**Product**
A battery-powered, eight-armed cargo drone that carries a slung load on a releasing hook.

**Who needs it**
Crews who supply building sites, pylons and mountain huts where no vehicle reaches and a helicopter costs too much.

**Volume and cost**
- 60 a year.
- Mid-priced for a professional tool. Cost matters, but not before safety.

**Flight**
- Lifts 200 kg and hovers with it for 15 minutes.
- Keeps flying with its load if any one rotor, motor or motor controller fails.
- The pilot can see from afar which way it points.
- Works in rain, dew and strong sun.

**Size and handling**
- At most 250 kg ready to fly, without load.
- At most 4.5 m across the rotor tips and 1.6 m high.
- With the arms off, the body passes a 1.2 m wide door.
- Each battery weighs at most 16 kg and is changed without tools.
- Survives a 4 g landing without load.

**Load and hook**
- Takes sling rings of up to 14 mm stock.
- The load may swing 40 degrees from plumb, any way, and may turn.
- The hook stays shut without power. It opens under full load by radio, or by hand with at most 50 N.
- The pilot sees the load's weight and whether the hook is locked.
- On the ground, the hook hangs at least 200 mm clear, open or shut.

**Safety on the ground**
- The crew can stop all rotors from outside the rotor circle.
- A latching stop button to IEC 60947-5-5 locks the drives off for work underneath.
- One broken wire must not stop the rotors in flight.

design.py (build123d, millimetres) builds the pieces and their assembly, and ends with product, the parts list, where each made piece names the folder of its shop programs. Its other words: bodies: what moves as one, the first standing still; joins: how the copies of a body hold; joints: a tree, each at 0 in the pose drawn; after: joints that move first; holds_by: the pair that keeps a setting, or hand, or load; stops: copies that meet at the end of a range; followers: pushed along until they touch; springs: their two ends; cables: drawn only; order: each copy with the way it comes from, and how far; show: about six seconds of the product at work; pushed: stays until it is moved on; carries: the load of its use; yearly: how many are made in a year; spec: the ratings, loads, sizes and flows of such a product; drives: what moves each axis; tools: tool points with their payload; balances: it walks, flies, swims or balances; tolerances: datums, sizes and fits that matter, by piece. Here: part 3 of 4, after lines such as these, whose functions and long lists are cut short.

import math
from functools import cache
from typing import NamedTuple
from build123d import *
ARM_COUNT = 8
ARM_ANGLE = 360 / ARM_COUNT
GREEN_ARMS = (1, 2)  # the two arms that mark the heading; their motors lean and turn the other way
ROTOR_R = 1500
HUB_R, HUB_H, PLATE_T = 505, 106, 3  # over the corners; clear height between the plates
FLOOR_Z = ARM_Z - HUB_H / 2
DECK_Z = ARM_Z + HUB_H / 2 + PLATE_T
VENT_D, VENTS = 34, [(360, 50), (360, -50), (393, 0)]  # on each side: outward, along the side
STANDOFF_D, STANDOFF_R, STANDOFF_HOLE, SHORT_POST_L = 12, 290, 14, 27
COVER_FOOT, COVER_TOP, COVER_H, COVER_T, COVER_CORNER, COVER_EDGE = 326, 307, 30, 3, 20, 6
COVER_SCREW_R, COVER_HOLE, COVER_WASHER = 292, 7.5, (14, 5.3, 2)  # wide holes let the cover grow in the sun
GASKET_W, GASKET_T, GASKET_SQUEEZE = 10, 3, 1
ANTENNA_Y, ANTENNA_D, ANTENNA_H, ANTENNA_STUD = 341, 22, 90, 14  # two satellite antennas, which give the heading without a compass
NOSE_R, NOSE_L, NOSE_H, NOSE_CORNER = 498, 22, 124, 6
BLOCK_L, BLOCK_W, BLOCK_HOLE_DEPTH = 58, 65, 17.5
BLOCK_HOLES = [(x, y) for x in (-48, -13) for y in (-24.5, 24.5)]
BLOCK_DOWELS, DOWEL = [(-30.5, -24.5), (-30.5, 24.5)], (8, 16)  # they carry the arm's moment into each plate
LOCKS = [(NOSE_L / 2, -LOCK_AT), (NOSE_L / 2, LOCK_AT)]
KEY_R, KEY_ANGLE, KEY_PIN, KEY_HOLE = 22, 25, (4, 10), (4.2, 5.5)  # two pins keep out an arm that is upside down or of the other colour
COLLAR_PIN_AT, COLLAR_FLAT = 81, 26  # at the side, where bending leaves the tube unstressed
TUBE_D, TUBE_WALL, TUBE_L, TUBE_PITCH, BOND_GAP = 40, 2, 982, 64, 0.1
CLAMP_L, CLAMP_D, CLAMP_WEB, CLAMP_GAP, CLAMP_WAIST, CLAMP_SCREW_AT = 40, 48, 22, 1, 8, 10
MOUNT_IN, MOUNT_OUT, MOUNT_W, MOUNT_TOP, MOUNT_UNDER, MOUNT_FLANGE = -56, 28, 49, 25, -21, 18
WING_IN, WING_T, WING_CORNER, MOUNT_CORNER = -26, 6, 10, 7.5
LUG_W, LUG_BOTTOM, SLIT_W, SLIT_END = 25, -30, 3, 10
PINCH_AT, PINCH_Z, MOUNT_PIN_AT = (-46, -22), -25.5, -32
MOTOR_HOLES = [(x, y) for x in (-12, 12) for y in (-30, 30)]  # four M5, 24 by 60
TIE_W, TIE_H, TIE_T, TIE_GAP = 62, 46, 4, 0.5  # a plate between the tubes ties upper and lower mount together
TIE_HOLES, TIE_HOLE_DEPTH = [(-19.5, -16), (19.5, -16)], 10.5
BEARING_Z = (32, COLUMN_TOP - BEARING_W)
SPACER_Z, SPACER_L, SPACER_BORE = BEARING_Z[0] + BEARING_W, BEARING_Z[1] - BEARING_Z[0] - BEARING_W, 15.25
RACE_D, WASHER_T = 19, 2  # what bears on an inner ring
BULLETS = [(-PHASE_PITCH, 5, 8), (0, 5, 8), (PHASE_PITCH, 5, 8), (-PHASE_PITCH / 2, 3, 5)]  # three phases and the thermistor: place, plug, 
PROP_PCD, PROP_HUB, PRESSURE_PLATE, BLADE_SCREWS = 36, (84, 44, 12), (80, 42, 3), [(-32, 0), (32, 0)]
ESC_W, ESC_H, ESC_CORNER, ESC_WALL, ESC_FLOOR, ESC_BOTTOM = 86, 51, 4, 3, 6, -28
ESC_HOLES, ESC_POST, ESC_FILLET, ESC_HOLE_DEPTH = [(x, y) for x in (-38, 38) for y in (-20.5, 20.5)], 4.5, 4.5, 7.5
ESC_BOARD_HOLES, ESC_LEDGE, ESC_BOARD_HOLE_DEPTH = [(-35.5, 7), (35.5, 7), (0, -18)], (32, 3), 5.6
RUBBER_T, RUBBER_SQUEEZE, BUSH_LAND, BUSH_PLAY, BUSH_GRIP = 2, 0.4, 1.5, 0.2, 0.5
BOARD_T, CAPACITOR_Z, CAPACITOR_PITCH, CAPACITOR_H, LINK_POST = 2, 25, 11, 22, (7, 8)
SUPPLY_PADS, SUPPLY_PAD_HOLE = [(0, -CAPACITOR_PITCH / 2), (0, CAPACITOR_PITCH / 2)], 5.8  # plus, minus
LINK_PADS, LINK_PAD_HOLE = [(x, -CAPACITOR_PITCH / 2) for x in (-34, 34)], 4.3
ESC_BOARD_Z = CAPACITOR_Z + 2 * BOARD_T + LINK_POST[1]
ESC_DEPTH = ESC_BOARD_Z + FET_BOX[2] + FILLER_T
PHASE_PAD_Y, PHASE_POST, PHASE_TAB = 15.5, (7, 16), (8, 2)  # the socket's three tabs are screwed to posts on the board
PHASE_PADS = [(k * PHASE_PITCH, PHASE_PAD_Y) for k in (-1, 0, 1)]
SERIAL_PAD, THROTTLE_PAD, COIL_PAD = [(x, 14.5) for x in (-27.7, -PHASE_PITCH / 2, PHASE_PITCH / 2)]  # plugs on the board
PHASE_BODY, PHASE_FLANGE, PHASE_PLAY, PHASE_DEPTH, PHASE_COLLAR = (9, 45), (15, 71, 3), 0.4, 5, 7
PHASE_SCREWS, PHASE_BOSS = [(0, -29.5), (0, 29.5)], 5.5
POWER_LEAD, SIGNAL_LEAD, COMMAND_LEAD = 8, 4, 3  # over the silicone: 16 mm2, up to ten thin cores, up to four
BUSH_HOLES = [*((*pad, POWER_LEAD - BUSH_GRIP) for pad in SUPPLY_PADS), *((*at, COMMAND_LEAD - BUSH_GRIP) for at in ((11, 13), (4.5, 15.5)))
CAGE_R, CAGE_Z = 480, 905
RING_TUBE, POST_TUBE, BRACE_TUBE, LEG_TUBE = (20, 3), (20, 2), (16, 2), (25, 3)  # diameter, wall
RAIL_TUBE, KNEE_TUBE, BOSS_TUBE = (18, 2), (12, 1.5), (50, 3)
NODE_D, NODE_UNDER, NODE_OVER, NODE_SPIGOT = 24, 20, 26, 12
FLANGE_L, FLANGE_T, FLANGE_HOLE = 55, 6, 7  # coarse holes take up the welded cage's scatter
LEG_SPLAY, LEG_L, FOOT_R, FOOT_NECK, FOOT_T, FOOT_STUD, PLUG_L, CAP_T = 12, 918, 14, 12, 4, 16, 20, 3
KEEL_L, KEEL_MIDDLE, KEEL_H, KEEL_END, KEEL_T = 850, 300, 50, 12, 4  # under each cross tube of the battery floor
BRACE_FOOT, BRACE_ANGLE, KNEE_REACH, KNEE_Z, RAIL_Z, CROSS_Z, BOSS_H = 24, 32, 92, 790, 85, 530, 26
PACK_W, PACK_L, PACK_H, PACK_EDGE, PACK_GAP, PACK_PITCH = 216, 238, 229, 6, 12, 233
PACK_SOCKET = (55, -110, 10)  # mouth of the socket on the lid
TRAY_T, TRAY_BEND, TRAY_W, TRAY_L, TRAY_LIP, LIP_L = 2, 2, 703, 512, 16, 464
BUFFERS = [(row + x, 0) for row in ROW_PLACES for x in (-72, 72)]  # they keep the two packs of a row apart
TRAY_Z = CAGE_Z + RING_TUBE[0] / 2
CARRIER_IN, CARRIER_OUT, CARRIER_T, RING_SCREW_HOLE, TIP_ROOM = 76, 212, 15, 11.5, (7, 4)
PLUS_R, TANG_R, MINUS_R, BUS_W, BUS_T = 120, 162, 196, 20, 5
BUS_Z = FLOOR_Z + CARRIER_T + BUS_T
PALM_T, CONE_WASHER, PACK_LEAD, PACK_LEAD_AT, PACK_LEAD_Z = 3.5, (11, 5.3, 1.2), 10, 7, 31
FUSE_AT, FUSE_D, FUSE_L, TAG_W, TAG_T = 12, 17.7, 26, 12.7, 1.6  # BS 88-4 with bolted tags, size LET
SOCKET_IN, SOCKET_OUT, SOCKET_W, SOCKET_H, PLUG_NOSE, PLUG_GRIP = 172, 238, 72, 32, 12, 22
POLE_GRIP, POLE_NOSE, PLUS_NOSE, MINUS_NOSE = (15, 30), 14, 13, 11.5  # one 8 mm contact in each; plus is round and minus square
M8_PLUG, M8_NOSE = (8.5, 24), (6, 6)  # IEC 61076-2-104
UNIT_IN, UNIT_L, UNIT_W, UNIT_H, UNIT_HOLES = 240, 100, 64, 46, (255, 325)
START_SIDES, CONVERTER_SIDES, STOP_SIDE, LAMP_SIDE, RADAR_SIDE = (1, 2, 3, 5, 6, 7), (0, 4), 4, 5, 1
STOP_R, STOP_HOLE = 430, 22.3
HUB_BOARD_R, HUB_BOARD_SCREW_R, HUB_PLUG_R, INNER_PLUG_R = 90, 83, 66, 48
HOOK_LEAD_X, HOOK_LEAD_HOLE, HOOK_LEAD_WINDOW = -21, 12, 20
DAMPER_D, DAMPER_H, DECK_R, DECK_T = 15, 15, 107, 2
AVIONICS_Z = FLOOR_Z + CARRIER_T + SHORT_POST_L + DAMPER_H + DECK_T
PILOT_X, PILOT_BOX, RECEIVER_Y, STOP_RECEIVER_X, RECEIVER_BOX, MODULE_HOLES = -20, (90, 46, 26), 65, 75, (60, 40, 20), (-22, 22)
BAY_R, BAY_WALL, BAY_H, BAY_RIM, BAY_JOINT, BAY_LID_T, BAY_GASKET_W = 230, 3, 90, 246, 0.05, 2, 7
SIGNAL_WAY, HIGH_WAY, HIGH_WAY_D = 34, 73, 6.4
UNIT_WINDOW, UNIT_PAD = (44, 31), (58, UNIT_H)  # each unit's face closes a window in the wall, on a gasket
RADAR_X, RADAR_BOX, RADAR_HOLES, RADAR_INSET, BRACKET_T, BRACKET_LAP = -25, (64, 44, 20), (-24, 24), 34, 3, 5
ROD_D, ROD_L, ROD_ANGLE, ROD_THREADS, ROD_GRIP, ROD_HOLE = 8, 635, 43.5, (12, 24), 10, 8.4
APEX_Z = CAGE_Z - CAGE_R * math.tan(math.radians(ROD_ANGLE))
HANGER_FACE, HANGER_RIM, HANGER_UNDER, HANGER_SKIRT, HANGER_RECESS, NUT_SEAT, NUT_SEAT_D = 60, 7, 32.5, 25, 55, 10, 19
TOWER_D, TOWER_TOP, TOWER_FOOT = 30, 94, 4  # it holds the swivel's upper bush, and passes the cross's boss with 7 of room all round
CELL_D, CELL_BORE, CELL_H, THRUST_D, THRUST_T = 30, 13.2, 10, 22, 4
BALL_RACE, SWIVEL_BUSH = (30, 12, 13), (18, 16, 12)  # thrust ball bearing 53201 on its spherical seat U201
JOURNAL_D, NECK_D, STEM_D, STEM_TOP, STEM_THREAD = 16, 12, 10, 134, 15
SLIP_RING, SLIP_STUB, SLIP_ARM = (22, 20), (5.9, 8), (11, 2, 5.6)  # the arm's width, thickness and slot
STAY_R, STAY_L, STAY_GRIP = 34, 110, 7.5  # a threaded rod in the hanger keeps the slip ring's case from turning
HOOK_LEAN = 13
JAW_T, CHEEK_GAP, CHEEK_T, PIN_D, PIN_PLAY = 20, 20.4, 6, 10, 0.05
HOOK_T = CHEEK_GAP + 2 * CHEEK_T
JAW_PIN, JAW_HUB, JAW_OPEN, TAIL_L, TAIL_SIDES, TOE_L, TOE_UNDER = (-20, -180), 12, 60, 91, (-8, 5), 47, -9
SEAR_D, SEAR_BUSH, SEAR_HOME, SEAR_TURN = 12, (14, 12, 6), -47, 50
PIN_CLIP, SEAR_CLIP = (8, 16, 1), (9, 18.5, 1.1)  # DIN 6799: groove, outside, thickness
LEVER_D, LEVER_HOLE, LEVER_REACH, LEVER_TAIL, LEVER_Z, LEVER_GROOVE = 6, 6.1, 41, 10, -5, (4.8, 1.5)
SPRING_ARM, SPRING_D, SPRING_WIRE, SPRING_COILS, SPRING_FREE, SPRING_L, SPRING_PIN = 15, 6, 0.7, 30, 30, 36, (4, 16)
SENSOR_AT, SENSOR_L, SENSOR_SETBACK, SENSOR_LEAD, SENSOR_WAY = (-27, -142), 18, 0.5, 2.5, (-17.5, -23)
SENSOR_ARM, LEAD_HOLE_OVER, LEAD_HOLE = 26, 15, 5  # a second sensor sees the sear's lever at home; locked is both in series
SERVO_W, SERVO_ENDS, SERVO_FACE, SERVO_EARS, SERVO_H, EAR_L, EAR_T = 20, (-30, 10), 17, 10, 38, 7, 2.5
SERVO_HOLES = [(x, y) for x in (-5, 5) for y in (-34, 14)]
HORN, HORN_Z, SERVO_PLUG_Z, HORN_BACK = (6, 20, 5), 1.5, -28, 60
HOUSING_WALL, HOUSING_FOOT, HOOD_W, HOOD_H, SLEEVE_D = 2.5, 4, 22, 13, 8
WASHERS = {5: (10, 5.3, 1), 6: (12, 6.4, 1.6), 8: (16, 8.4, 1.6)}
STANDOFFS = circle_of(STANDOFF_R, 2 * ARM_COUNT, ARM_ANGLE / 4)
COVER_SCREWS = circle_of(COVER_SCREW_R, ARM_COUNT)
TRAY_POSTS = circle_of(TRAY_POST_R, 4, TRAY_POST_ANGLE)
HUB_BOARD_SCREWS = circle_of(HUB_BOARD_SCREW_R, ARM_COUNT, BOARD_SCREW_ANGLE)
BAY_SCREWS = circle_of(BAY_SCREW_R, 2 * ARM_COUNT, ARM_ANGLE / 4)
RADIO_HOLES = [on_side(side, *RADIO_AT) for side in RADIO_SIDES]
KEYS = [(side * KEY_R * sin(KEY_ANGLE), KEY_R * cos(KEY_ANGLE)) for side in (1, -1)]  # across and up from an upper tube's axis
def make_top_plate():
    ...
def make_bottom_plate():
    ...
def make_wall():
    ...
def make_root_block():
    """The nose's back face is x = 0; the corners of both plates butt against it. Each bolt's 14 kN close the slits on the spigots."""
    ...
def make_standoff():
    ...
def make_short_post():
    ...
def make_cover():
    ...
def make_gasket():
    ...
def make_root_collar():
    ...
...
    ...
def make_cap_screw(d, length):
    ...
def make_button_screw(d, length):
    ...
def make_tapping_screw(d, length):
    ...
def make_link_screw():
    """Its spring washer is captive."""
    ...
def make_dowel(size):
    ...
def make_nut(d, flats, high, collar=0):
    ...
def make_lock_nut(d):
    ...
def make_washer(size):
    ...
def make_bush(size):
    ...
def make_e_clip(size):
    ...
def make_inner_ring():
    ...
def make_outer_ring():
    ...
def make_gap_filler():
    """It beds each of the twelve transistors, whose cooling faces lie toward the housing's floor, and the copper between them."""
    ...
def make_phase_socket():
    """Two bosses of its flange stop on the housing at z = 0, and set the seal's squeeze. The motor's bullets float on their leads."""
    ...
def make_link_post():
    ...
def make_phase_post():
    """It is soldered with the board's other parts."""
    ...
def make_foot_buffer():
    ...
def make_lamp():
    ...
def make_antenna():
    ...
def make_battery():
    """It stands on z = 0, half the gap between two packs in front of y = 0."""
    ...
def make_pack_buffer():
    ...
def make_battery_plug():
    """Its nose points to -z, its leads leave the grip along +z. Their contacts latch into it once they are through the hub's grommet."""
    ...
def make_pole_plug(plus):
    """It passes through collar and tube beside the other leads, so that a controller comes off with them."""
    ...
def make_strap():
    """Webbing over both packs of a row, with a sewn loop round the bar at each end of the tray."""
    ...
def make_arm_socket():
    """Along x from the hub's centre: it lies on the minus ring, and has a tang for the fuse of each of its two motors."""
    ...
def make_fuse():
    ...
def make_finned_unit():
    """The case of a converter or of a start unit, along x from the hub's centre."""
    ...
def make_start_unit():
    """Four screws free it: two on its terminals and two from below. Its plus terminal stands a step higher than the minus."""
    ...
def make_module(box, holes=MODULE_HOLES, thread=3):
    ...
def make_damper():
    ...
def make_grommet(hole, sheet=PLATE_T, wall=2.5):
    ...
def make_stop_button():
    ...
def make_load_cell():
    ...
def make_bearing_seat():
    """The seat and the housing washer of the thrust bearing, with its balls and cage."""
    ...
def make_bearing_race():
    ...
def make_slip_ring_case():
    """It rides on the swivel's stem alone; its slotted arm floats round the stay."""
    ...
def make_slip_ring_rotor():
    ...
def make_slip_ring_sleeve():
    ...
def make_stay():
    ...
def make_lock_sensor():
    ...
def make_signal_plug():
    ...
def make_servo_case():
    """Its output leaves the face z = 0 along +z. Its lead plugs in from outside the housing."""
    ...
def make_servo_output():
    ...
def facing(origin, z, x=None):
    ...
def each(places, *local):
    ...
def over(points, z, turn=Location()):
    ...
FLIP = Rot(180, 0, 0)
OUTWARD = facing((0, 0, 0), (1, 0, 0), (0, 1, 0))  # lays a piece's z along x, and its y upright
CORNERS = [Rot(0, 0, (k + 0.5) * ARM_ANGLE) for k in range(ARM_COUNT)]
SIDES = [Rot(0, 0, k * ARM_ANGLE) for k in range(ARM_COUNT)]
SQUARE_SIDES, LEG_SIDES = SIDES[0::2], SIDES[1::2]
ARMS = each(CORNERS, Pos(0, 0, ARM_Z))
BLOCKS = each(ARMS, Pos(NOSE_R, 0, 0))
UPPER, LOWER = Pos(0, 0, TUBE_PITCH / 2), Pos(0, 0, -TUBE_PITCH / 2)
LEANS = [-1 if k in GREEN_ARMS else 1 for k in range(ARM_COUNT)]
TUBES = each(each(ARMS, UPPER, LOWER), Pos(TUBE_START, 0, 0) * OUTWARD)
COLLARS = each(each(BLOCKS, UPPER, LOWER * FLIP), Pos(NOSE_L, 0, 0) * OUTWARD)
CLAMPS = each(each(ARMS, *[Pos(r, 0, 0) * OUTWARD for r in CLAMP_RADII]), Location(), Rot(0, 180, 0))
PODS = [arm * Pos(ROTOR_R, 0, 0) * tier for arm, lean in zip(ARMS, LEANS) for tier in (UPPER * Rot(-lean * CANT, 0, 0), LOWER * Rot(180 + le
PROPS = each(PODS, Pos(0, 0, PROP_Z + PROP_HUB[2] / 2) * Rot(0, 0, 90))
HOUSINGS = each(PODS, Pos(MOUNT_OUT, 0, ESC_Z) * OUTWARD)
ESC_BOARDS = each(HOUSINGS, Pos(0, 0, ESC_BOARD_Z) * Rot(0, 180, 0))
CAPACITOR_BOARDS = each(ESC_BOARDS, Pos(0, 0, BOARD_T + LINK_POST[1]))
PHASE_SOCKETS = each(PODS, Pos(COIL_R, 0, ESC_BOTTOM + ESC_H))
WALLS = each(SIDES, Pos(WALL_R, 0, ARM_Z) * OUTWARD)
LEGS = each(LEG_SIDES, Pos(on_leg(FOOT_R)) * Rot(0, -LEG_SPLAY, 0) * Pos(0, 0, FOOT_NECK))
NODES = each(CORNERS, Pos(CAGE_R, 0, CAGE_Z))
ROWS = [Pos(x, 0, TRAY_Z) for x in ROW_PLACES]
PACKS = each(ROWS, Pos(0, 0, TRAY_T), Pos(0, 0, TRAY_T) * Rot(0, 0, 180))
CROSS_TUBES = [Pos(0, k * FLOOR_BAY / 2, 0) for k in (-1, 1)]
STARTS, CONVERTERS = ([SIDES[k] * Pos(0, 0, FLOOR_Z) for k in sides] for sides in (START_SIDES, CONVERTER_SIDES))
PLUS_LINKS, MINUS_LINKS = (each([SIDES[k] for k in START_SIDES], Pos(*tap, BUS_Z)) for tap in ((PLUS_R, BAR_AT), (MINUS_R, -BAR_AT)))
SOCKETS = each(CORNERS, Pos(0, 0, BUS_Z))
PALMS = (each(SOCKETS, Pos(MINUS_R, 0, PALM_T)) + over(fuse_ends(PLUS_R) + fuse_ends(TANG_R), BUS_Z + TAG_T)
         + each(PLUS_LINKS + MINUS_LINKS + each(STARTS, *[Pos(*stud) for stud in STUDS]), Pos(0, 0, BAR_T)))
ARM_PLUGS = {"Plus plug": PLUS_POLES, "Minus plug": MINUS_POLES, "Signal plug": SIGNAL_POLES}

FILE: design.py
LID_Z = FLOOR_Z + BAY_H + GASKET_T - GASKET_SQUEEZE
HUB_BOARD = Pos(0, 0, FLOOR_Z + CARRIER_T)
AVIONICS = each([Pos(0, 0, AVIONICS_Z)], *MODULES)
STOP = SIDES[STOP_SIDE] * Pos(STOP_R, 0, FLOOR_Z - PLATE_T) * FLIP
RAIL_Y = on_leg(RAIL_Z, ARM_ANGLE).Y
BRACKET = Pos(RADAR_X, RAIL_Y - RADAR_INSET, RAIL_Z + RAIL_TUBE[0] / 2)
APEX = Pos(0, 0, APEX_Z)
RODS = [APEX * facing(way * (HANGER_FACE - ROD_GRIP), way) for way in ROD_WAYS]
SLIP = APEX * Pos(0, 0, STEM_TOP + 1)
HOOK = APEX * Rot(90, 0, HOOK_LEAN)
CHEEKS = REAR, FRONT = HOOK * Pos(0, 0, -HOOK_T / 2), HOOK * Pos(0, 0, CHEEK_GAP / 2)
PINS = each([HOOK], *over([(0, 0), JAW_PIN], HOOK_T / 2, FLIP))
STOP_PIN = HOOK * Pos(*JAW_STOP, HOOK_T / 2) * FLIP
SEAR = REAR * Pos(*SEAR_AT) * Rot(0, 0, SEAR_HOME)
SERVO = REAR * Pos(*SEAR_AT, -SERVO_FACE)
GREEN = [k for k in range(len(TUBES)) if k // 2 in GREEN_ARMS]
GREY = [k for k in range(len(TUBES)) if k not in GREEN]
CLOCKWISE = [k for k in range(len(PODS)) if (k % 2 == 0) == (k in GREY)]  # seen from above; so the lean helps in yaw on every arm
ANTICLOCKWISE = [k for k in range(len(PODS)) if k not in CLOCKWISE]
UPRIGHT_PROPS = [prop * FLIP if k % 2 else prop for k, prop in enumerate(PROPS)]
KEY_PINS = [block * UPPER * OUTWARD * Pos(*key, NOSE_L + z)  # one in the block, one in the collar
            for block, lean in zip(BLOCKS, LEANS) for key, z in zip(KEYS[::lean], (-KEY_HOLE[1], KEY_HOLE[1] - KEY_PIN[1]))]
FLANGE_SEATS = each(BLOCKS, *over(BLOCK_HOLES, -HUB_H / 2 - PLATE_T - FLANGE_T, FLIP))

AT = {
    "Bottom plate": [Pos(0, 0, FLOOR_Z - PLATE_T)],
    "Top plate": [Pos(0, 0, DECK_Z - PLATE_T)],
    "Wall": WALLS,
    "Lamp": WALLS,
    "Root block": BLOCKS,
    "Block dowel": each(BLOCKS, *[face * dowel for face in (Location(), FLIP) for dowel in over(BLOCK_DOWELS, HUB_H / 2 + PLATE_T - DOWEL[1])]),
    "Key pin": KEY_PINS,
    "Deck screw": each(BLOCKS, *over(BLOCK_HOLES, HUB_H / 2 + PLATE_T)),
    "Flange washer": FLANGE_SEATS,
    "Flange screw": each(FLANGE_SEATS, Pos(0, 0, WASHERS[6][2])),
    "Standoff": over(STANDOFFS, FLOOR_Z),
    "Standoff screw": over(STANDOFFS, FLOOR_Z - PLATE_T, FLIP) + over(STANDOFFS, DECK_Z),
    "Short post": over(TRAY_POSTS, FLOOR_Z + CARRIER_T) + over(COVER_SCREWS, DECK_Z),
    "Gasket": [Pos(0, 0, DECK_Z)],
    "Cover": [Pos(0, 0, DECK_Z)],
    "Cover screw": over(COVER_SCREWS, DECK_Z - PLATE_T, FLIP) + over(COVER_SCREWS, DECK_Z + COVER_H + COVER_WASHER[2]),
    "Sealing washer": over(COVER_SCREWS, DECK_Z + COVER_H),
    "Radio antenna": over(RADIO_HOLES, FLOOR_Z - PLATE_T, FLIP),
    "Satellite antenna": over([(0, -ANTENNA_Y), (0, ANTENNA_Y)], DECK_Z),
    "Antenna nut": over([(0, -ANTENNA_Y), (0, ANTENNA_Y)], DECK_Z - PLATE_T, FLIP) + over(RADIO_HOLES, FLOOR_Z),
    "Arm tube": [TUBES[k] for k in GREY],
    "Green arm tube": [TUBES[k] * Rot(0, 0, 180) for k in GREEN],
    "Root collar": COLLARS,
    "Collar screw": each(COLLARS, facing((COLLAR_FLAT, 0, COLLAR_PIN_AT), (1, 0, 0))),
    "Lock washer": each(BLOCKS, *over(LOCKS, NOSE_H / 2)) + each(BLOCKS, *over(LOCKS, -NOSE_H / 2, FLIP)),
    "Lock bolt": each(BLOCKS, *over(LOCKS, NOSE_H / 2 + WASHERS[8][2])),
    "Lock nut": each(BLOCKS, *over(LOCKS, -NOSE_H / 2 - WASHERS[8][2], FLIP)),
    "Lead bush": HOUSINGS,
    "Clamp half": CLAMPS,
    "Clamp screw": each(CLAMPS, facing((CLAMP_WEB / 2, 0, -CLAMP_SCREW_AT), (1, 0, 0))),

    "Motor mount": PODS,
    "Pinch screw": each(PODS, *[facing((x, LUG_W / 2, PINCH_Z), (0, 1, 0)) for x in PINCH_AT]),
    "Mount locating screw": each(PODS, facing((MOUNT_PIN_AT, MOUNT_W / 2, 0), (0, 1, 0))),
    "Tie plate": [arm * Pos(ROTOR_R + MOUNT_IN - TIE_T, 0, 0) * OUTWARD * Rot(0, 0, 180 * (lean < 0)) for arm, lean in zip(ARMS, LEANS)],
    "Tie screw": each(PODS, *[facing((MOUNT_IN - TIE_T, y, z), (-1, 0, 0)) for y, z in TIE_HOLES]),
    "Motor screw": each(PODS, *over(MOTOR_HOLES, MOUNT_TOP - WING_T, FLIP)),
    "Motor base": PODS,
    "Stator": PODS,
    "Bearing outer ring": each(PODS, *[Pos(0, 0, z) for z in BEARING_Z]),
    "Bearing inner ring": each(PODS, *[Pos(0, 0, z) for z in BEARING_Z]),
    "Bearing spacer": each(PODS, Pos(0, 0, SPACER_Z)),
    "Bell": PODS,
    "Magnet ring": PODS,
    "Motor shaft": PODS,
    "End washer": each(PODS, Pos(0, 0, BEARING_Z[0] - WASHER_T)),
    "End screw": each(PODS, Pos(0, 0, BEARING_Z[0] - WASHER_T) * FLIP),
    "Clockwise propeller": [UPRIGHT_PROPS[k] for k in CLOCKWISE],
    "Anticlockwise propeller": [UPRIGHT_PROPS[k] for k in ANTICLOCKWISE],
    "Pressure plate": each(PROPS, Pos(0, 0, PROP_HUB[2] / 2)),
    "Propeller screw": each(PROPS, *over(PROP_HOLES, PROP_HUB[2] / 2 + PRESSURE_PLATE[2])),
    "Blade screw": each(PROPS, *over(BLADE_SCREWS, PROP_HUB[2] / 2 + PRESSURE_PLATE[2])),
    "Controller housing": HOUSINGS,
    "Gap filler": each(HOUSINGS, Pos(0, 0, ESC_BOARD_Z)),
    "Lead seal": PHASE_SOCKETS,
    "Phase socket": PHASE_SOCKETS,
    "Phase socket screw": each(PHASE_SOCKETS, *over(PHASE_SCREWS, RUBBER_T - RUBBER_SQUEEZE + PHASE_FLANGE[2])),
    "Controller board": ESC_BOARDS,
    "Controller board screw": each(ESC_BOARDS, *over(ESC_BOARD_HOLES, BOARD_T)),
    "Link post": each(ESC_BOARDS, *over(LINK_PADS, BOARD_T)),
    "Phase post": each(ESC_BOARDS, *over(PHASE_PADS, BOARD_T)),
    "Phase screw": each(ESC_BOARDS, *over(PHASE_PADS, BOARD_T + PHASE_POST[1] + PHASE_TAB[1])),
    "Capacitor board": CAPACITOR_BOARDS,
    "Link screw": each(CAPACITOR_BOARDS, *over(LINK_PADS, BOARD_T)),
    "Housing screw": each(HOUSINGS, *over(ESC_HOLES, ESC_DEPTH + ESC_FLOOR)),
    "Node": NODES,
    "Cage post": each(NODES, Pos(0, 0, NODE_OVER)),
    "Post flange": each(BLOCKS, Pos(0, 0, -HUB_H / 2 - PLATE_T - FLANGE_T)),
    "Ring side": each(SQUARE_SIDES, RING_SIDE.plane().location),
    "Ring left": each(LEG_SIDES, RING_LEFT.plane().location),
    "Ring right": each(LEG_SIDES, RING_RIGHT.plane().location),
    "Cross tube": each(CROSS_TUBES, CROSS_TUBE.plane().location),
    "Keel": each(CROSS_TUBES, Pos(0, KEEL_T / 2, CAGE_Z - RING_TUBE[0] / 2) * Rot(90, 0, 0)),
    "Floor link": [Pos(0, k * FLOOR_BAY, 0) * FLOOR_LINK.plane().location for k in (-1, 0, 1)],
    "Brace": each(LEG_SIDES, *[brace.plane().location for brace in BRACES]),
    "Knee": each(LEG_SIDES, *[knee.plane().location for knee in KNEES]),
    "Leg": LEGS,
    "Rail": each(LEG_SIDES, RAIL.plane().location),
    "Spoke": each(LEG_SIDES, SPOKE.plane().location),
    "Cross boss": [Pos(0, 0, CROSS_Z - BOSS_H / 2)],
    "Radar bracket": [BRACKET],
    "Foot": LEGS,
    "Foot buffer": LEGS,
    "Leg cap": each(LEGS, Pos(0, 0, LEG_L) * FLIP),
    "Battery tray": [Pos(0, 0, TRAY_Z)],
    "Pack buffer": over(BUFFERS, TRAY_Z + TRAY_T),
    "Buffer screw": over(BUFFERS, TRAY_Z, FLIP),
    "Battery": PACKS,
    "Strap": ROWS,
    "Battery plug": each(PACKS, facing((*PACK_SOCKET[:2], PACK_H + PACK_SOCKET[2]), (0, -1, 0), (1, 0, 0))),
    "Grommet": each(STARTS, Pos(*VENTS[2], -PLATE_T)),
    "Hook grommet": [Pos(HOOK_LEAD_X, 0, FLOOR_Z - PLATE_T)],
    "Tray grommet": [Pos(HOOK_LEAD_X, 0, TRAY_Z)],
    "Bus carrier": [Pos(0, 0, FLOOR_Z)],
    "Carrier screw": over(TRAY_POSTS, FLOOR_Z - PLATE_T, FLIP),
    "Plus ring": [Pos(0, 0, BUS_Z - BUS_T)],
    "Minus ring": [Pos(0, 0, BUS_Z - BUS_T)],
    "Ring screw": over(bus_fixings(PLUS_R) + bus_fixings(MINUS_R), BUS_Z),
    "Arm socket": SOCKETS,
    **{plug: each(SOCKETS, *[Pos(SOCKET_OUT, *pole) * OUTWARD for pole in poles]) for plug, poles in ARM_PLUGS.items()},
    "Fuse": each(SOCKETS, *[Pos((PLUS_R + TANG_R) / 2, y, 0) for y in (FUSE_AT, -FUSE_AT)]),
    "Plus link": PLUS_LINKS,
    "Minus link": MINUS_LINKS,
    "Terminal washer": PALMS,
    "Terminal screw": each(PALMS, Pos(0, 0, CONE_WASHER[2])),
    "Start unit": STARTS,
    "Converter": CONVERTERS,
    "Unit screw": each(STARTS + CONVERTERS, *over([(x, 0) for x in UNIT_HOLES], -PLATE_T, FLIP)),
    "Bus wall": each(CORNERS, Pos(0, 0, FLOOR_Z)),
    "Unit gasket": each(SIDES, Pos(UNIT_IN - GASKET_T + GASKET_SQUEEZE, 0, FLOOR_Z + UNIT_PAD[1] / 2) * OUTWARD),
    "Bus gasket": [Pos(0, 0, FLOOR_Z + BAY_H)],
    "Bus cover": [Pos(0, 0, LID_Z)],
    "Bus cover screw": over(BAY_SCREWS, LID_Z + BAY_LID_T),
    "Bus wall screw": over(BAY_SCREWS, FLOOR_Z - PLATE_T, FLIP),
    "Hub board": [HUB_BOARD],
    "Hub board screw": each([HUB_BOARD], *over(HUB_BOARD_SCREWS, BOARD_T)),
    "Damper": over(TRAY_POSTS, FLOOR_Z + CARRIER_T + SHORT_POST_L),
    "Avionics tray": [Pos(0, 0, AVIONICS_Z - DECK_T)],
    "Damper screw": over(TRAY_POSTS, AVIONICS_Z),
    "Flight controller": AVIONICS[:1],
    "Satellite receiver": AVIONICS[1:2],
    "Radio": AVIONICS[2:3],
    "Stop receiver": AVIONICS[3:],
    "Module screw": each(AVIONICS, *over([(x, 0) for x in MODULE_HOLES], -DECK_T, FLIP)),
    "Radar": [BRACKET * FLIP],
    "Radar screw": each([BRACKET], *over([(x, 0) for x in RADAR_HOLES], BRACKET_T)),
    "Stop button": [STOP],
    "Stop button nut": [STOP * Pos(0, 0, -PLATE_T) * FLIP],
    "Hanger rod": RODS,
    "Rod nut": each(NODES, facing(ROD_WAY * NUT_SEAT, ROD_WAY)),
    "Hanger": [APEX],
    "Swivel bush": [APEX * Pos(0, 0, HANGER_UNDER + 0.5), APEX * Pos(0, 0, JOURNAL_TOP) * FLIP],
    "Load cell": [APEX * Pos(0, 0, TOWER_TOP)],
    "Thrust bearing seat": [APEX * Pos(0, 0, CELL_TOP)],
    "Thrust bearing race": [APEX * Pos(0, 0, RACE_TOP) * FLIP],
    "Thrust washer": [APEX * Pos(0, 0, RACE_TOP)],
    "Swivel nut": [APEX * Pos(0, 0, RACE_TOP + THRUST_T)],
    "Slip ring case": [SLIP],
    "Slip ring rotor": [SLIP],
    "Slip ring sleeve": [SLIP * FLIP],
    "Stay": [APEX * Pos(0, STAY_R, HANGER_TOP - STAY_GRIP + STAY_L)],
    "Stay nut": [APEX * Pos(0, STAY_R, HANGER_TOP), SLIP * Pos(0, STAY_R, SLIP_ARM[1] + 0.5)],  # one locks the stay, one keeps the arm on it
    "Swivel": [APEX],
    "Cross link": [APEX],
    "Cross pin": [APEX * OUTWARD],
    "Hook pin": PINS,
    "Stop pin": [STOP_PIN],
    "Pin clip": [*each(PINS, Pos(0, 0, CLIP_GROOVE[1] + 0.025)), STOP_PIN * Pos(0, 0, STOP_GROOVE[1] + 0.025)],
    "Cheek": list(CHEEKS),
    "Sear bush": each(CHEEKS, Pos(*SEAR_AT)),
    "Hook spacer": each([HOOK], *over(HOOK_BOLTS, -CHEEK_GAP / 2)),
    "Hook bolt": each([HOOK], *over(HOOK_BOLTS, HOOK_T / 2)),
    "Foot sleeve": each([HOOK], *over(HOOK_BOLTS, -HOOK_T / 2, FLIP)),
    "Hook washer": each([HOOK], *over(HOOK_BOLTS, -HOOK_T / 2 - HOUSING_FOOT, FLIP)),
    "Hook nut": each([HOOK], *over(HOOK_BOLTS, -HOOK_T / 2 - HOUSING_FOOT - WASHERS[5][2], FLIP)),
    "Jaw": [HOOK * Pos(*JAW_PIN)],
    "Sear": [SEAR],
    "Sear clip": [SEAR * Pos(0, 0, SEAR_GROOVE[1] + 0.025)],
    "Release lever": [SEAR * facing((0, 0, LEVER_Z), LEVER_WAY)],
    "Sear spring": [REAR * facing((*SPRING_FOOT, LEVER_Z), (0, 1, 0))],
    "Spring pin": [REAR * Pos(*SPRING_PIN_AT, CHEEK_T) * FLIP],
    "Lock sensor": [REAR * Pos(*SENSOR_AT, CHEEK_T - SENSOR_SETBACK) * FLIP, REAR * Pos(*SENSORS[1], LEVER_Z + LEVER_D / 2 + SENSOR_SETBACK)],
    "Sensor nut": [REAR * Pos(*SENSOR_AT) * FLIP, REAR * Pos(*SENSORS[1], CHEEK_T)],
    "Sensor grommet": [REAR * Pos(*LEAD_HOLE_AT)],
    "Servo case": [SERVO],
    "Servo output": [SEAR * Pos(0, 0, -SERVO_FACE)],
    "Servo plug": [SERVO * facing((0, SERVO_ENDS[1], SERVO_PLUG_Z), (0, 1, 0))],
    "Servo screw": each([SERVO], *over(SERVO_HOLES, -SERVO_EARS)),
    "Servo housing": [REAR],
}


def copies(kind, piece):
    return [place * piece for place in AT[kind]]


if __name__ == "__main__":
    assembly = Compound(children=[
        *copies("Bottom plate", make_bottom_plate()),  # Bottom plate
        *copies("Top plate", make_top_plate()),  # Top plate
        *copies("Wall", make_wall()),  # Wall
        *copies("Lamp", make_lamp()),  # Lamp
        *copies("Root block", make_root_block()),  # Root block
        *copies("Block dowel", make_dowel(DOWEL)),  # Block dowel
        *copies("Key pin", make_dowel(KEY_PIN)),  # Key pin
        *copies("Deck screw", make_button_screw(6, 16)),  # Deck screw
        *copies("Flange washer", make_washer(WASHERS[6])),  # Flange washer
        *copies("Flange screw", make_cap_screw(6, 25)),  # Flange screw
        *copies("Standoff", make_standoff()),  # Standoff
        *copies("Standoff screw", make_button_screw(5, 12)),  # Standoff screw
        *copies("Short post", make_short_post()),  # Short post
        *copies("Gasket", make_gasket()),  # Gasket
        *copies("Cover", make_cover()),  # Cover
        *copies("Cover screw", make_button_screw(5, 12)),  # Cover screw
        *copies("Sealing washer", make_washer(COVER_WASHER)),  # Sealing washer
        *copies("Radio antenna", make_antenna()),  # Radio antenna
        *copies("Satellite antenna", make_antenna()),  # Satellite antenna
        *copies("Antenna nut", make_nut(12, 18, 6)),  # Antenna nut
        *copies("Arm tube", make_arm_tube()),  # Arm tube
        *copies("Green arm tube", make_arm_tube()),  # Green arm tube
        *copies("Root collar", make_root_collar()),  # Root collar
        *copies("Collar screw", make_button_screw(5, 8)),  # Collar screw
        *copies("Lock washer", make_washer(WASHERS[8])),  # Lock washer
        *copies("Lock bolt", make_cap_screw(8, 140)),  # Lock bolt
        *copies("Lock nut", make_lock_nut(8)),  # Lock nut
        *copies("Lead bush", make_lead_bush()),  # Lead bush
        *copies("Clamp half", make_clamp_half()),  # Clamp half
        *copies("Clamp screw", make_cap_screw(5, 20)),  # Clamp screw
        *copies("Motor mount", make_motor_mount()),  # Motor mount
        *copies("Pinch screw", make_cap_screw(5, 25)),  # Pinch screw
        *copies("Mount locating screw", make_button_screw(4, 6)),  # Mount locating screw
        *copies("Tie plate", make_tie_plate()),  # Tie plate
        *copies("Tie screw", make_cap_screw(4, 12)),  # Tie screw
        *copies("Motor screw", make_cap_screw(5, 14)),  # Motor screw
        *copies("Motor base", make_motor_base()),  # Motor base
        *copies("Stator", make_stator()),  # Stator
        *copies("Bearing outer ring", make_outer_ring()),  # Bearing outer ring
        *copies("Bearing inner ring", make_inner_ring()),  # Bearing inner ring
        *copies("Bearing spacer", make_bearing_spacer()),  # Bearing spacer
        *copies("Bell", make_bell()),  # Bell
        *copies("Magnet ring", make_magnet_ring()),  # Magnet ring
        *copies("Motor shaft", make_motor_shaft()),  # Motor shaft
        *copies("End washer", make_end_washer()),  # End washer
        *copies("End screw", make_button_screw(6, 12)),  # End screw
        *copies("Clockwise propeller", make_clockwise_propeller()),  # Clockwise propeller
        *copies("Anticlockwise propeller", make_anticlockwise_propeller()),  # Anticlockwise propeller
        *copies("Pressure plate", make_pressure_plate()),  # Pressure plate
        *copies("Propeller screw", make_cap_screw(5, 25)),  # Propeller screw
        *copies("Blade screw", make_cap_screw(5, 12)),  # Blade screw
        *copies("Controller housing", make_controller_housing()),  # Controller housing
        *copies("Gap filler", make_gap_filler()),  # Gap filler
        *copies("Lead seal", make_lead_seal()),  # Lead seal
        *copies("Phase socket", make_phase_socket()),  # Phase socket
        *copies("Phase socket screw", make_button_screw(3, 8)),  # Phase socket screw
        *copies("Controller board", make_controller_board()),  # Controller board
        *copies("Controller board screw", make_button_screw(3, 6)),  # Controller board screw
        *copies("Link post", make_link_post()),  # Link post
        *copies("Phase post", make_phase_post()),  # Phase post
        *copies("Phase screw", make_link_screw()),  # Phase screw
        *copies("Capacitor board", make_capacitor_board()),  # Capacitor board
        *copies("Link screw", make_link_screw()),  # Link screw
        *copies("Housing screw", make_cap_screw(4, 50)),  # Housing screw
        *copies("Node", make_node()),  # Node
        *copies("Cage post", make_cage_post()),  # Cage post
        *copies("Post flange", make_post_flange()),  # Post flange
        *copies("Ring side", make_ring_side()),  # Ring side
        *copies("Ring left", make_ring_left()),  # Ring left
        *copies("Ring right", make_ring_right()),  # Ring right
        *copies("Cross tube", make_cross_tube()),  # Cross tube
        *copies("Keel", make_keel()),  # Keel
        *copies("Floor link", make_floor_link()),  # Floor link
        *copies("Brace", make_brace()),  # Brace
        *copies("Knee", make_knee()),  # Knee
        *copies("Leg", make_leg()),  # Leg
        *copies("Rail", make_rail()),  # Rail
        *copies("Spoke", make_spoke()),  # Spoke
        *copies("Cross boss", make_cross_boss()),  # Cross boss
        *copies("Radar bracket", make_radar_bracket()),  # Radar bracket
        *copies("Foot", make_foot()),  # Foot
        *copies("Foot buffer", make_foot_buffer()),  # Foot buffer
        *copies("Leg cap", make_leg_cap()),  # Leg cap
        *copies("Battery tray", make_battery_tray()),  # Battery tray
        *copies("Pack buffer", make_pack_buffer()),  # Pack buffer
        *copies("Buffer screw", make_button_screw(4, 8)),  # Buffer screw
        *copies("Battery", make_battery()),  # Battery
        *copies("Strap", make_strap()),  # Strap
        *copies("Battery plug", make_battery_plug()),  # Battery plug
        *copies("Grommet", make_grommet(VENT_D)),  # Grommet
        *copies("Hook grommet", make_grommet(HOOK_LEAD_HOLE)),  # Hook grommet
        *copies("Tray grommet", make_grommet(HOOK_LEAD_HOLE, TRAY_T)),  # Tray grommet
        *copies("Bus carrier", make_bus_carrier()),  # Bus carrier
        *copies("Carrier screw", make_button_screw(5, 25)),  # Carrier screw
        *copies("Plus ring", make_plus_ring()),  # Plus ring
        *copies("Minus ring", make_minus_ring()),  # Minus ring
        *copies("Ring screw", make_cap_screw(4, 14)),  # Ring screw
        *copies("Arm socket", make_arm_socket()),  # Arm socket
        *copies("Plus plug", make_pole_plug(True)),  # Plus plug
        *copies("Minus plug", make_pole_plug(False)),  # Minus plug
        *copies("Signal plug", make_signal_plug()),  # Signal plug
        *copies("Fuse", make_fuse()),  # Fuse
        *copies("Plus link", make_plus_link()),  # Plus link
        *copies("Minus link", make_minus_link()),  # Minus link
        *copies("Terminal washer", make_washer(CONE_WASHER)),  # Terminal washer
        *copies("Terminal screw", make_cap_screw(5, 10)),  # Terminal screw
        *copies("Start unit", make_start_unit()),  # Start unit
        *copies("Converter", make_finned_unit()),  # Converter
        *copies("Unit screw", make_button_screw(4, 10)),  # Unit screw
        *copies("Bus wall", make_bus_wall()),  # Bus wall
        *copies("Unit gasket", make_unit_gasket()),  # Unit gasket
        *copies("Bus gasket", make_bus_gasket()),  # Bus gasket
        *copies("Bus cover", make_bus_cover()),  # Bus cover
        *copies("Bus cover screw", make_tapping_screw(3.5, 13)),  # Bus cover screw
        *copies("Bus wall screw", make_tapping_screw(3.5, 13)),  # Bus wall screw
        *copies("Hub board", make_hub_board()),  # Hub board
        *copies("Hub board screw", make_button_screw(3, 8)),  # Hub board screw
        *copies("Damper", make_damper()),  # Damper
        *copies("Avionics tray", make_avionics_tray()),  # Avionics tray
        *copies("Damper screw", make_button_screw(5, 8)),  # Damper screw
        *copies("Flight controller", make_module(PILOT_BOX)),  # Flight controller
        *copies("Satellite receiver", make_module(RECEIVER_BOX)),  # Satellite receiver
        *copies("Radio", make_module(RECEIVER_BOX)),  # Radio
        *copies("Stop receiver", make_module(RECEIVER_BOX)),  # Stop receiver
        *copies("Module screw", make_button_screw(3, 8)),  # Module screw
        *copies("Radar", make_module(RADAR_BOX, RADAR_HOLES, 4)),  # Radar
        *copies("Radar screw", make_button_screw(4, 10)),  # Radar screw
        *copies("Stop button", make_stop_button()),  # Stop button
        *copies("Stop button nut", make_nut(22, 27, 6)),  # Stop button nut
        *copies("Hanger rod", make_hanger_rod()),  # Hanger rod
        *copies("Rod nut", make_lock_nut(ROD_D)),  # Rod nut
        *copies("Hanger", make_hanger()),  # Hanger
        *copies("Swivel bush", make_bush(SWIVEL_BUSH)),  # Swivel bush
        *copies("Load cell", make_load_cell()),  # Load cell
        *copies("Thrust bearing seat", make_bearing_seat()),  # Thrust bearing seat
        *copies("Thrust bearing race", make_bearing_race()),  # Thrust bearing race
        *copies("Thrust washer", make_thrust_washer()),  # Thrust washer
        *copies("Swivel nut", make_lock_nut(STEM_D)),  # Swivel nut
        *copies("Slip ring case", make_slip_ring_case()),  # Slip ring case
        *copies("Slip ring rotor", make_slip_ring_rotor()),  # Slip ring rotor
        *copies("Slip ring sleeve", make_slip_ring_sleeve()),  # Slip ring sleeve
        *copies("Stay", make_stay()),  # Stay
        *copies("Stay nut", make_lock_nut(5)),  # Stay nut
        *copies("Swivel", make_swivel()),  # Swivel
        *copies("Cross link", make_cross_link()),  # Cross link
        *copies("Cross pin", make_cross_pin()),  # Cross pin
        *copies("Hook pin", make_hook_pin()),  # Hook pin
        *copies("Stop pin", make_stop_pin()),  # Stop pin
        *copies("Pin clip", make_e_clip(PIN_CLIP)),  # Pin clip
        *copies("Cheek", make_cheek()),  # Cheek
        *copies("Sear bush", make_bush(SEAR_BUSH)),  # Sear bush
        *copies("Hook spacer", make_hook_spacer()),  # Hook spacer
        *copies("Hook bolt", make_button_screw(5, 45)),  # Hook bolt
        *copies("Foot sleeve", make_foot_sleeve()),  # Foot sleeve
        *copies("Hook washer", make_washer(WASHERS[5])),  # Hook washer
        *copies("Hook nut", make_lock_nut(5)),  # Hook nut
        *copies("Jaw", make_jaw()),  # Jaw
        *copies("Sear", make_sear()),  # Sear
        *copies("Sear clip", make_e_clip(SEAR_CLIP)),  # Sear clip
        *copies("Release lever", make_release_lever()),  # Release lever
        *copies("Sear spring", make_sear_spring()),  # Sear spring
        *copies("Spring pin", make_dowel(SPRING_PIN)),  # Spring pin
        *copies("Lock sensor", make_lock_sensor()),  # Lock sensor
        *copies("Sensor nut", make_nut(5, 8, 2.5)),  # Sensor nut
        *copies("Sensor grommet", make_grommet(LEAD_HOLE, CHEEK_T, 1)),  # Sensor grommet
        *copies("Servo case", make_servo_case()),  # Servo case
        *copies("Servo output", make_servo_output()),  # Servo output
        *copies("Servo plug", make_signal_plug()),  # Servo plug
        *copies("Servo screw", make_tapping_screw(2.9, 9.5)),  # Servo screw

        *copies("Servo housing", make_servo_housing()),  # Servo housing
    ])


# ---------------------------------------------------------------- the product


def spot(place, *point):
    return [round(v, 3) for v in (place * Pos(*point)).position]


def way(place, *direction):
    return [round(v, 6) for v in (place * Pos(*direction)).position - place.position]


def name(kind, k=0):
    return f"{kind}-{k % len(AT[kind]) + 1}"


def share(kind, k, parts):
    """The numbers of the copies that belong to the k-th of so many like units."""
    count = len(AT[kind]) // parts
    return range(k * count, (k + 1) * count)


def names(kind, which=None):
    return [name(kind, k) for k in (range(len(AT[kind])) if which is None else which)]


def tube_of(pod):
    return ("Green arm tube", GREEN.index(pod)) if pod in GREEN else ("Arm tube", GREY.index(pod))


def propeller_of(pod):
    return name("Clockwise propeller", CLOCKWISE.index(pod)) if pod in CLOCKWISE else name("Anticlockwise propeller", ANTICLOCKWISE.index(pod))


def rotor(pod):
    return f"{('upper', 'lower')[pod % 2]} rotor {pod // 2 + 1}"


ALL_PODS, ALL_ARMS = range(len(PODS)), range(ARM_COUNT)
TURNING = ("Bell", "Magnet ring", "Motor shaft", "Bearing inner ring", "Bearing spacer", "End washer", "End screw", "Pressure plate", "Propeller screw", "Blade screw")
ON_HOOK = ("Cheek", "Hook pin", "Stop pin", "Pin clip", "Sear bush", "Hook spacer", "Hook bolt", "Foot sleeve", "Hook washer", "Hook nut", "Sear spring", "Spring pin",
           "Lock sensor", "Sensor nut", "Sensor grommet", "Servo case", "Servo plug", "Servo screw", "Servo housing")
DOWN = (0, 0, -1)


def put(kind, which=None, side=(0, 0, 1), travel=60, also=()):
    """One step: these copies come from the side that is given in their own frame."""
    which = range(len(AT[kind])) if which is None else [which] if isinstance(which, int) else which
    return {"put": [*names(kind, which), *also], "from": way(AT[kind][which[0]], *side), "travel": travel}


def put_each(kind, which=None, side=(0, 0, 1), travel=60):
    return [put(kind, k, side, travel) for k in (range(len(AT[kind])) if which is None else which)]


def bring(copy, direction, travel):
    return {"put": [copy], "from": [round(v, 6) for v in Vector(direction).normalized()], "travel": travel}


def group(title, steps, direction, travel):
    return [{"group": title, "steps": steps}, bring("@" + title, direction, travel)]


def cage_steps():
    """The floor first, then the ring round it, so that every notch slides onto its tube."""
    steps = [{"put": ["Cross tube-1"]}, bring("Floor link-2", (0, 1, 0), 40), bring("Cross tube-2", (0, 1, 0), 40),
             bring("Floor link-1", (0, -1, 0), 40), bring("Floor link-3", (0, 1, 0), 40)]
    for k, side in enumerate(SQUARE_SIDES):
        steps += [bring(name("Ring side", k), way(side, 1, 0, 0), 40),
                  bring(name("Node", 2 * k), way(side, 0, 1, 0), 40), bring(name("Node", 2 * k - 1), way(side, 0, -1, 0), 40)]
    for k, side in enumerate(LEG_SIDES):
        leg = [{"put": [name("Leg", k)]}, put("Ring left", k, DOWN), put("Ring right", k, DOWN),
               bring(name("Knee", 2 * k), way(side, 0.15, 0.7, -0.7), 150), bring(name("Knee", 2 * k + 1), way(side, 0.15, -0.7, -0.7), 150)]
        steps += group(f"leg {k + 1}", leg, DOWN, 100)
    steps += [put("Spoke", 0, (0, 0, -1), 100), bring("Cross boss-1", (0, 0, 1), 60), *[bring(name("Spoke", k), DOWN, 600) for k in (1, 2, 3)]]
    steps += [bring(name("Rail", k), DOWN, 150) for k in range(4)]
    steps += [put("Keel", side=(0, -1, 0)), put("Radar bracket"), put("Battery tray", travel=100), put("Cage post", travel=60)]
    steps += [{"put": [name("Brace", k)], "path": [way(LEG_SIDES[k // 2], 0, 12 * (1 if k % 2 else -1), 20), way(LEG_SIDES[k // 2], 80, 0, 0)]} for k in range(8)]
    return [*steps, put("Post flange", travel=30), *put_each("Foot", side=DOWN), *put_each("Foot buffer", side=DOWN, travel=30), *put_each("Leg cap", side=DOWN, travel=30)]


def hook_steps():
    servo = [{"put": ["Servo case-1", "Servo output-1"]}, put("Servo housing", side=DOWN, travel=80), put("Servo screw"), put("Servo plug")]
    rear = [{"put": ["Cheek-1"]}, put("Sear bush", 0, DOWN), put("Spring pin"), put("Sensor grommet"), *put_each("Lock sensor"), *put_each("Sensor nut")]
    sear = [{"put": ["Sear-1"]}, put("Release lever")]
    cross = [{"put": ["Swivel-1"]}, put("Cross link", side=DOWN), put("Cross pin")]
    body = [{"put": ["Cheek-2"]}, put("Sear bush", 1), put("Hook bolt"), put("Hook pin", 1, DOWN), put("Stop pin", side=DOWN), put("Hook spacer", side=DOWN), put("Jaw", side=DOWN),
            *group("rear cheek", rear, way(HOOK, *DOWN), 60), put("Pin clip", 1, (-1, 0, 0), 30),
            *group("sear", sear, way(HOOK, *DOWN), 60), put("Sear clip", side=(-1, 0, 0), travel=30),
            bring("Sear spring-1", way(HOOK, *DOWN), 30), *group("servo", servo, way(HOOK, *DOWN), 60),
            put("Foot sleeve"), put("Hook washer"), put("Hook nut"), put("Pin clip", 2, (-1, 0, 0), 30),
            *group("cross", cross, (0, 0, 1), 60), put("Hook pin", 0, DOWN), put("Pin clip", 0, (0, -1, 0), 30)]
    hanger = [{"put": ["Hanger-1"]}, *put_each("Swivel bush", side=DOWN)]
    return [*group("hanger", hanger, DOWN, 100), *[step for k in ALL_ARMS for step in (put("Hanger rod", k, travel=ROD_L + 40), put("Rod nut", k))],
            put("Load cell", travel=100), *group("hook", body, DOWN, 150), put("Thrust bearing seat", travel=100, also=["Thrust bearing race-1"]),
            put("Thrust washer", travel=100), put("Swivel nut", travel=100),
            put("Stay"), put("Stay nut", 0, travel=STAY_L), put("Slip ring case", also=["Slip ring rotor-1", "Slip ring sleeve-1"]), put("Stay nut", 1)]


def slide_in(kind, reach):
    """Each copy comes down beside its place, and is pushed home along its own x."""
    return [{"put": [name(kind, k)], "path": [way(place, reach, 0, 0), [0, 0, 100]]} for k, place in enumerate(AT[kind])]


def hub_steps():
    avionics = [{"put": ["Avionics tray-1"]}, put("Flight controller", also=["Satellite receiver-1", "Radio-1", "Stop receiver-1"]), put("Module screw")]
    floor = [{"put": ["Bottom plate-1"]}, put("Bus carrier"), put("Short post", range(4)), put("Carrier screw"),
             put("Plus ring", also=["Minus ring-1"]), put("Ring screw"), *put_each("Bus wall", travel=100), put("Bus wall screw"), *put_each("Unit gasket", travel=20),
             *slide_in("Arm socket", -12), put("Fuse"), *slide_in("Start unit", 35), *slide_in("Converter", 10), put("Unit screw"),
             put("Plus link", travel=100, also=names("Minus link")), put("Terminal washer"), put("Terminal screw"), put("Grommet", also=["Hook grommet-1"]),
             put("Radio antenna"), put("Antenna nut", (2, 3)), put("Stop button"), put("Stop button nut"), put("Hub board"), put("Hub board screw"),
             put("Damper"), *group("avionics", avionics, (0, 0, 1), 60), put("Damper screw"), put("Bus gasket"), put("Standoff"), put("Standoff screw", range(16))]
    deck = [{"put": ["Top plate-1"]}, put("Gasket"), put("Short post", range(4, 4 + ARM_COUNT)), put("Cover screw", ALL_ARMS),
            put("Satellite antenna"), put("Antenna nut", (0, 1))]
    blocks = [step for k in ALL_ARMS for step in group(
        f"block {k + 1}", [{"put": [name("Root block", k)]}, put("Block dowel", (4 * k + 2, 4 * k + 3), travel=20), put("Key pin", 2 * k, travel=20)], (0, 0, 1), 130)]
    walls = [step for k in ALL_ARMS for step in group(f"wall {k + 1}", [{"put": [name("Wall", k)]}, put("Lamp", k, DOWN)], (0, 0, 1), 130)]
    flanges = [{"put": names(kind, share(kind, k, ARM_COUNT)), "path": [[0, 0, -30], way(CORNERS[k], 150, 0, 0)]} for k in ALL_ARMS for kind in ("Flange washer", "Flange screw")]
    return [*group("hub floor", floor, (0, 0, 1), 130), *blocks, *flanges, *walls, *group("hub deck", deck, (0, 0, 1), 60),
            put("Block dowel", [4 * k + n for k in ALL_ARMS for n in (0, 1)], travel=20), put("Deck screw"), put("Standoff screw", range(16, 32))]


def drive_steps(k):
    """All of a controller's terminals are screwed through its rim, and it goes on with its leads and plugs. The motor plugs on last, and comes off alone."""
    mine = lambda kind, **more: put(kind, share(kind, k, len(PODS)), **more)
    bearing = lambda n, side: put("Bearing outer ring", 2 * k + n, side, also=[name("Bearing inner ring", 2 * k + n)])
    turning = [{"put": [name("Bell", k)]}, put("Motor shaft", k, travel=70), put("Magnet ring", k, DOWN)]
    motor = [{"put": [name("Motor base", k)]}, bearing(0, DOWN), put("Bearing spacer", k), bearing(1, (0, 0, 1)), put("Stator", k, travel=70),
             *group(f"bell {k + 1}", turning, way(PODS[k], 0, 0, 1), 60), put("End washer", k, DOWN), put("End screw", k)]
    board = [{"put": [name("Controller board", k)]}, mine("Link post"), mine("Phase post")]
    controller = [{"put": [name("Controller housing", k)]}, {"put": [name("Gap filler", k)], "in_place": "poured"}, *group(f"board {k + 1}", board, way(PODS[k], -1, 0, 0), 60),
                  mine("Controller board screw"), mine("Capacitor board"), mine("Link screw"),
                  mine("Lead seal"), mine("Phase socket"), mine("Phase screw"), mine("Phase socket screw"), mine("Lead bush", side=DOWN)]
    return [{"put": [name("Motor mount", k)]}, put(*tube_of(k), DOWN, 100), mine("Mount locating screw"), mine("Pinch screw"),
            mine("Root collar", side=DOWN, travel=100), mine("Collar screw"),
            *group(f"controller {k + 1}", controller, way(PODS[k], 1, 0, 0), 60), mine("Housing screw"),
            *group(f"motor {k + 1}", motor, way(PODS[k], 0, 0, 1), 30), mine("Motor screw")]


def arm_steps(k):
    """Both drives are tied together on the bench, and the arm is plugged into the hub as one."""
    upper, lower = 2 * k, 2 * k + 1
    tie_screws = lambda pod: [{"put": [name("Tie screw", 2 * pod + n)], "path": [way(PODS[pod], -20, 0, 0), way(PODS[pod], 0, 4 * y, 0)]} for n, (y, _) in enumerate(TIE_HOLES)]
    steps = [*drive_steps(upper), put("Key pin", lower, DOWN, 20), {"put": [name("Tie plate", k)], "path": [way(ARMS[k], -15, 0, 0), [0, 0, -150]]}, *tie_screws(upper),
             *group(f"lower drive {k + 1}", drive_steps(lower), DOWN, 100), *tie_screws(lower)]
    return group(f"arm {k + 1}", steps, way(ARMS[k], 1, 0, 0), 100)


def battery_steps():
    """Each pack slides in through the middle opening of its side, and the outer ones then across."""
    steps = [{"put": [name("Battery", k)], "path": [*([[-pack.position.X, 0, 0]] if k < 4 else []), way(pack, 0, -520, 0)]} for k, pack in enumerate(PACKS)]
    return [*steps, {"put": names("Strap"), "in_place": "threaded"}, *put_each("Battery plug", travel=30)]


def propeller_steps(k):
    return [bring(propeller_of(k), way(PODS[k], 0, 0, 1), 60), put("Pressure plate", k),
            put("Propeller screw", share("Propeller screw", k, len(PODS)), also=names("Blade screw", share("Blade screw", k, len(PODS))))]


def welds():
    """TIG fillet welds all round each notch; tray and keels are stitched to the floor tubes."""
    pairs = [(name("Floor link", k + n), name("Cross tube", k)) for k in (0, 1) for n in (0, 1)]
    pairs += [(name("Cross tube", k), name("Ring side", side)) for k in (0, 1) for side in (0, 2)]
    pairs += [("Floor link-1", "Ring side-4"), ("Floor link-3", "Ring side-2")]
    pairs += [(plate, name("Cross tube", k)) for k in (0, 1) for plate in ("Battery tray-1", name("Keel", k))] + [("Radar bracket-1", "Rail-1")]
    for k in range(4):
        leg, left, right = name("Leg", k), name("Ring left", k), name("Ring right", k)
        pairs += [(name("Ring side", k), name("Node", 2 * k + n)) for n in (-1, 0)]
        pairs += [(leg, name("Spoke", k)), (name("Spoke", k), "Cross boss-1"), (leg, name("Rail", k)), (leg, name("Rail", k - 1))]
        for n, half in enumerate((left, right)):
            knee, brace, corner = name("Knee", 2 * k + n), name("Brace", 2 * k + n), 2 * k + 1 - n
            pairs += [(half, leg), (half, name("Node", corner)), (knee, half), (knee, leg), (brace, half), (brace, name("Cage post", corner))]
    pairs += [(name("Cage post", k), name(other, k)) for k in ALL_ARMS for other in ("Node", "Post flange")]
    return [[a, b, "weld"] for a, b in pairs]


def drive_joins(k):
    tube = name(*tube_of(k))
    return [[name("Stator", k), name("Motor base", k), "glue"], [name("Magnet ring", k), name("Bell", k), "glue"],
            [name("Motor shaft", k), name("Bell", k), "press"], [name("Gap filler", k), name("Controller housing", k), "glue"],
            *[[post, name("Controller board", k), "solder"] for kind in ("Link post", "Phase post") for post in names(kind, share(kind, k, len(PODS)))],
            [name("Key pin", k), name("Root collar", k - 1) if k % 2 else name("Root block", k // 2), "glue"],
            *[[name("Bearing outer ring", 2 * k + n), name("Motor base", k), "press"] for n in (0, 1)],  # with retaining compound for when the seat is hot
            [name("End screw", k), name("Motor shaft", k), "glue"],  # thread locker, as on every screw and rod in tapped metal but the terminals
            [tube, name("Root collar", k), "glue"], [tube, name("Motor mount", k), "clamp"], [name("Root collar", k), name("Root block", k // 2), "clamp"],
            *[[tube, half, "clamp"] for half in names("Clamp half", share("Clamp half", k // 2, ARM_COUNT))],
            *[[name(plug, k), name("Arm socket", k // 2), "press"] for plug in ARM_PLUGS]]


# Supply
#   Main bus, 89 V (24 cells, 101 V when full; all its parts bear 150 V), 990 A in loaded hover and 2,000 A for seconds: six packs, each through its plug,
#     two 25 mm2 silicone leads, a start unit (precharge, fuse, reversed poles; 200 A, 350 A peak) and two 48 mm2 links to the plus and the minus ring.
#     A third lead brings each pack's cell voltages and temperature to its start unit, which reports them with its current.
#   Each motor: plus ring, a 125 A fuse of its own, arm socket, two plugs, two 16 mm2 leads in its tube (62 A, 125 A peak), capacitor board, two posts,
#     controller board, three posts, panel socket; back to the minus ring. The board makes its own 12 V and 3.3 V, and limits the current by its three shunts
#     and by the thermistors of bridge and winding. No brakes and no encoders: the angle is estimated.
#   Commands reach each motor twice, on two leads: a pulse line of its own from the flight controller, and a branch of its serial line, on which the motor
#     also replies. Either flies it. Each core has its own resistor in the hub and ends on an optocoupler, so no signal lead or ground meets the main bus,
#     and a short in one lead costs no other motor a command. All processors run on crystals.
#   12 V, twice 5 A: two isolated converters, each on the fused tap of another pack, ahead of its switch, so that avionics and hook work while the drives are dead.
#     The first feeds only the avionics and one run line. The second backs it up, and feeds hook, lamps, radar and the other run line through a fuse each.
#   5 V, twice 1.5 A, on the hub board: to the flight controller's two inputs (it feeds satellite receiver and radio) and, fused, to the stop receiver's
#     two channels. 3.3 V for the board's chips and the load cell.
#   CAN serves packs, hook and radar. The hook's servo and its two lock sensors, on jaw and sear, are reached through the swivel's slip ring.
#   Start and stop: two run lines, each from its own 12 V through its own plugs, a relay of the stop receiver and a positively opening contact of the button,
#     to all start units. These start, by radio from outside the rotors, only if both lines are live and each was just seen to drop; they let go, and take the
#     supply off every drive, when both are dead. A broken lead, a loose plug or a lost supply reads as stop on its line: the hub board reports it, the aircraft
#     lands on the other, and can't be started again. The button stays in until its key frees it, and so locks the drives out for work under the hub.
RED, BLACK, GREY_LEAD = "red rubber", "black rubber", "grey rubber"
WORLD, X, Y, Z = Location(), (1, 0, 0), (0, 1, 0), (0, 0, 1)
BACK_X, BACK_Y = (-1, 0, 0), (0, -1, 0)
BOARD_TOP, HIGH_Z = FLOOR_Z + CARRIER_T + BOARD_T, FLOOR_Z + HIGH_WAY
SERVO_PLUG, CELL_PLUG = (HOOK_LEAD_X + 2, 36), (HOOK_LEAD_X - 2, -32)
CORES = [(POWER_LEAD, RED, (-4.5, -1.5)), (POWER_LEAD, BLACK, (4.5, -1.5)), *((COMMAND_LEAD, GREY_LEAD, (x, 5)) for x in (1.6, -1.6))]  # as they lie in a tube


def via(place, point, direction, body="frame"):
    return [body, spot(place, *point), way(place, *direction)]


def lead(d, finish, *through):
    return {"d": d, "finish": finish, "through": list(through)}


def drive_leads(k):
    """The four leads make a quarter turn in their tube; inside the housing the serial lead passes in front of a phase screw."""
    housing, board, twist = HOUSINGS[k], ESC_BOARDS[k], -90 if k % 2 else 90
    stations = ((0, -NOSE_L - BLOCK_L - 20), (0, 30), (twist / 2, TUBE_L / 3), (twist, 2 * TUBE_L / 3))
    starts = [via(AT[plug][k], (0, 0, POLE_GRIP[1]), Z) for plug in ("Plus plug", "Minus plug")] + [via(AT["Signal plug"][k], (core[0], 0, M8_PLUG[1]), Z) for *_, core in CORES[2:]]
    ends = [[via(CAPACITOR_BOARDS[k], (*pad, BOARD_T), DOWN)] for pad in SUPPLY_PADS]
    into = lambda pad, z: [via(board, (*pad, ESC_BOARD_Z - z), DOWN), via(board, (*pad, BOARD_T), DOWN)]
    ends += [[via(housing, (19.5, 14, 9.5), (0.99, 0.09, 0.13)), *into(SERIAL_PAD, 19)], into(THROTTLE_PAD, 17)]
    leads = [lead(d, finish, start, *[via(TUBES[k] * Rot(0, 0, turn), (*core, z), Z) for turn, z in stations], via(housing, (*grip[:2], 0), Z), *end)
             for (d, finish, core), start, grip, end in zip(CORES, starts, BUSH_HOLES, ends)]
    return [*leads, lead(2, BLACK, via(PHASE_SOCKETS[k], (0, BULLETS[-1][0], -PHASE_DEPTH), DOWN), *into(COIL_PAD, 23))]


def to_board(side, start, d):
    """A signal lead that runs inward at the height of its start, and down into its plug on the hub board."""
    z = start[2]
    return lead(d, GREY_LEAD, via(side, start, BACK_X), via(side, (HUB_PLUG_R + z - BOARD_TOP, 0, z), BACK_X), via(side, (HUB_PLUG_R, 0, BOARD_TOP), DOWN))
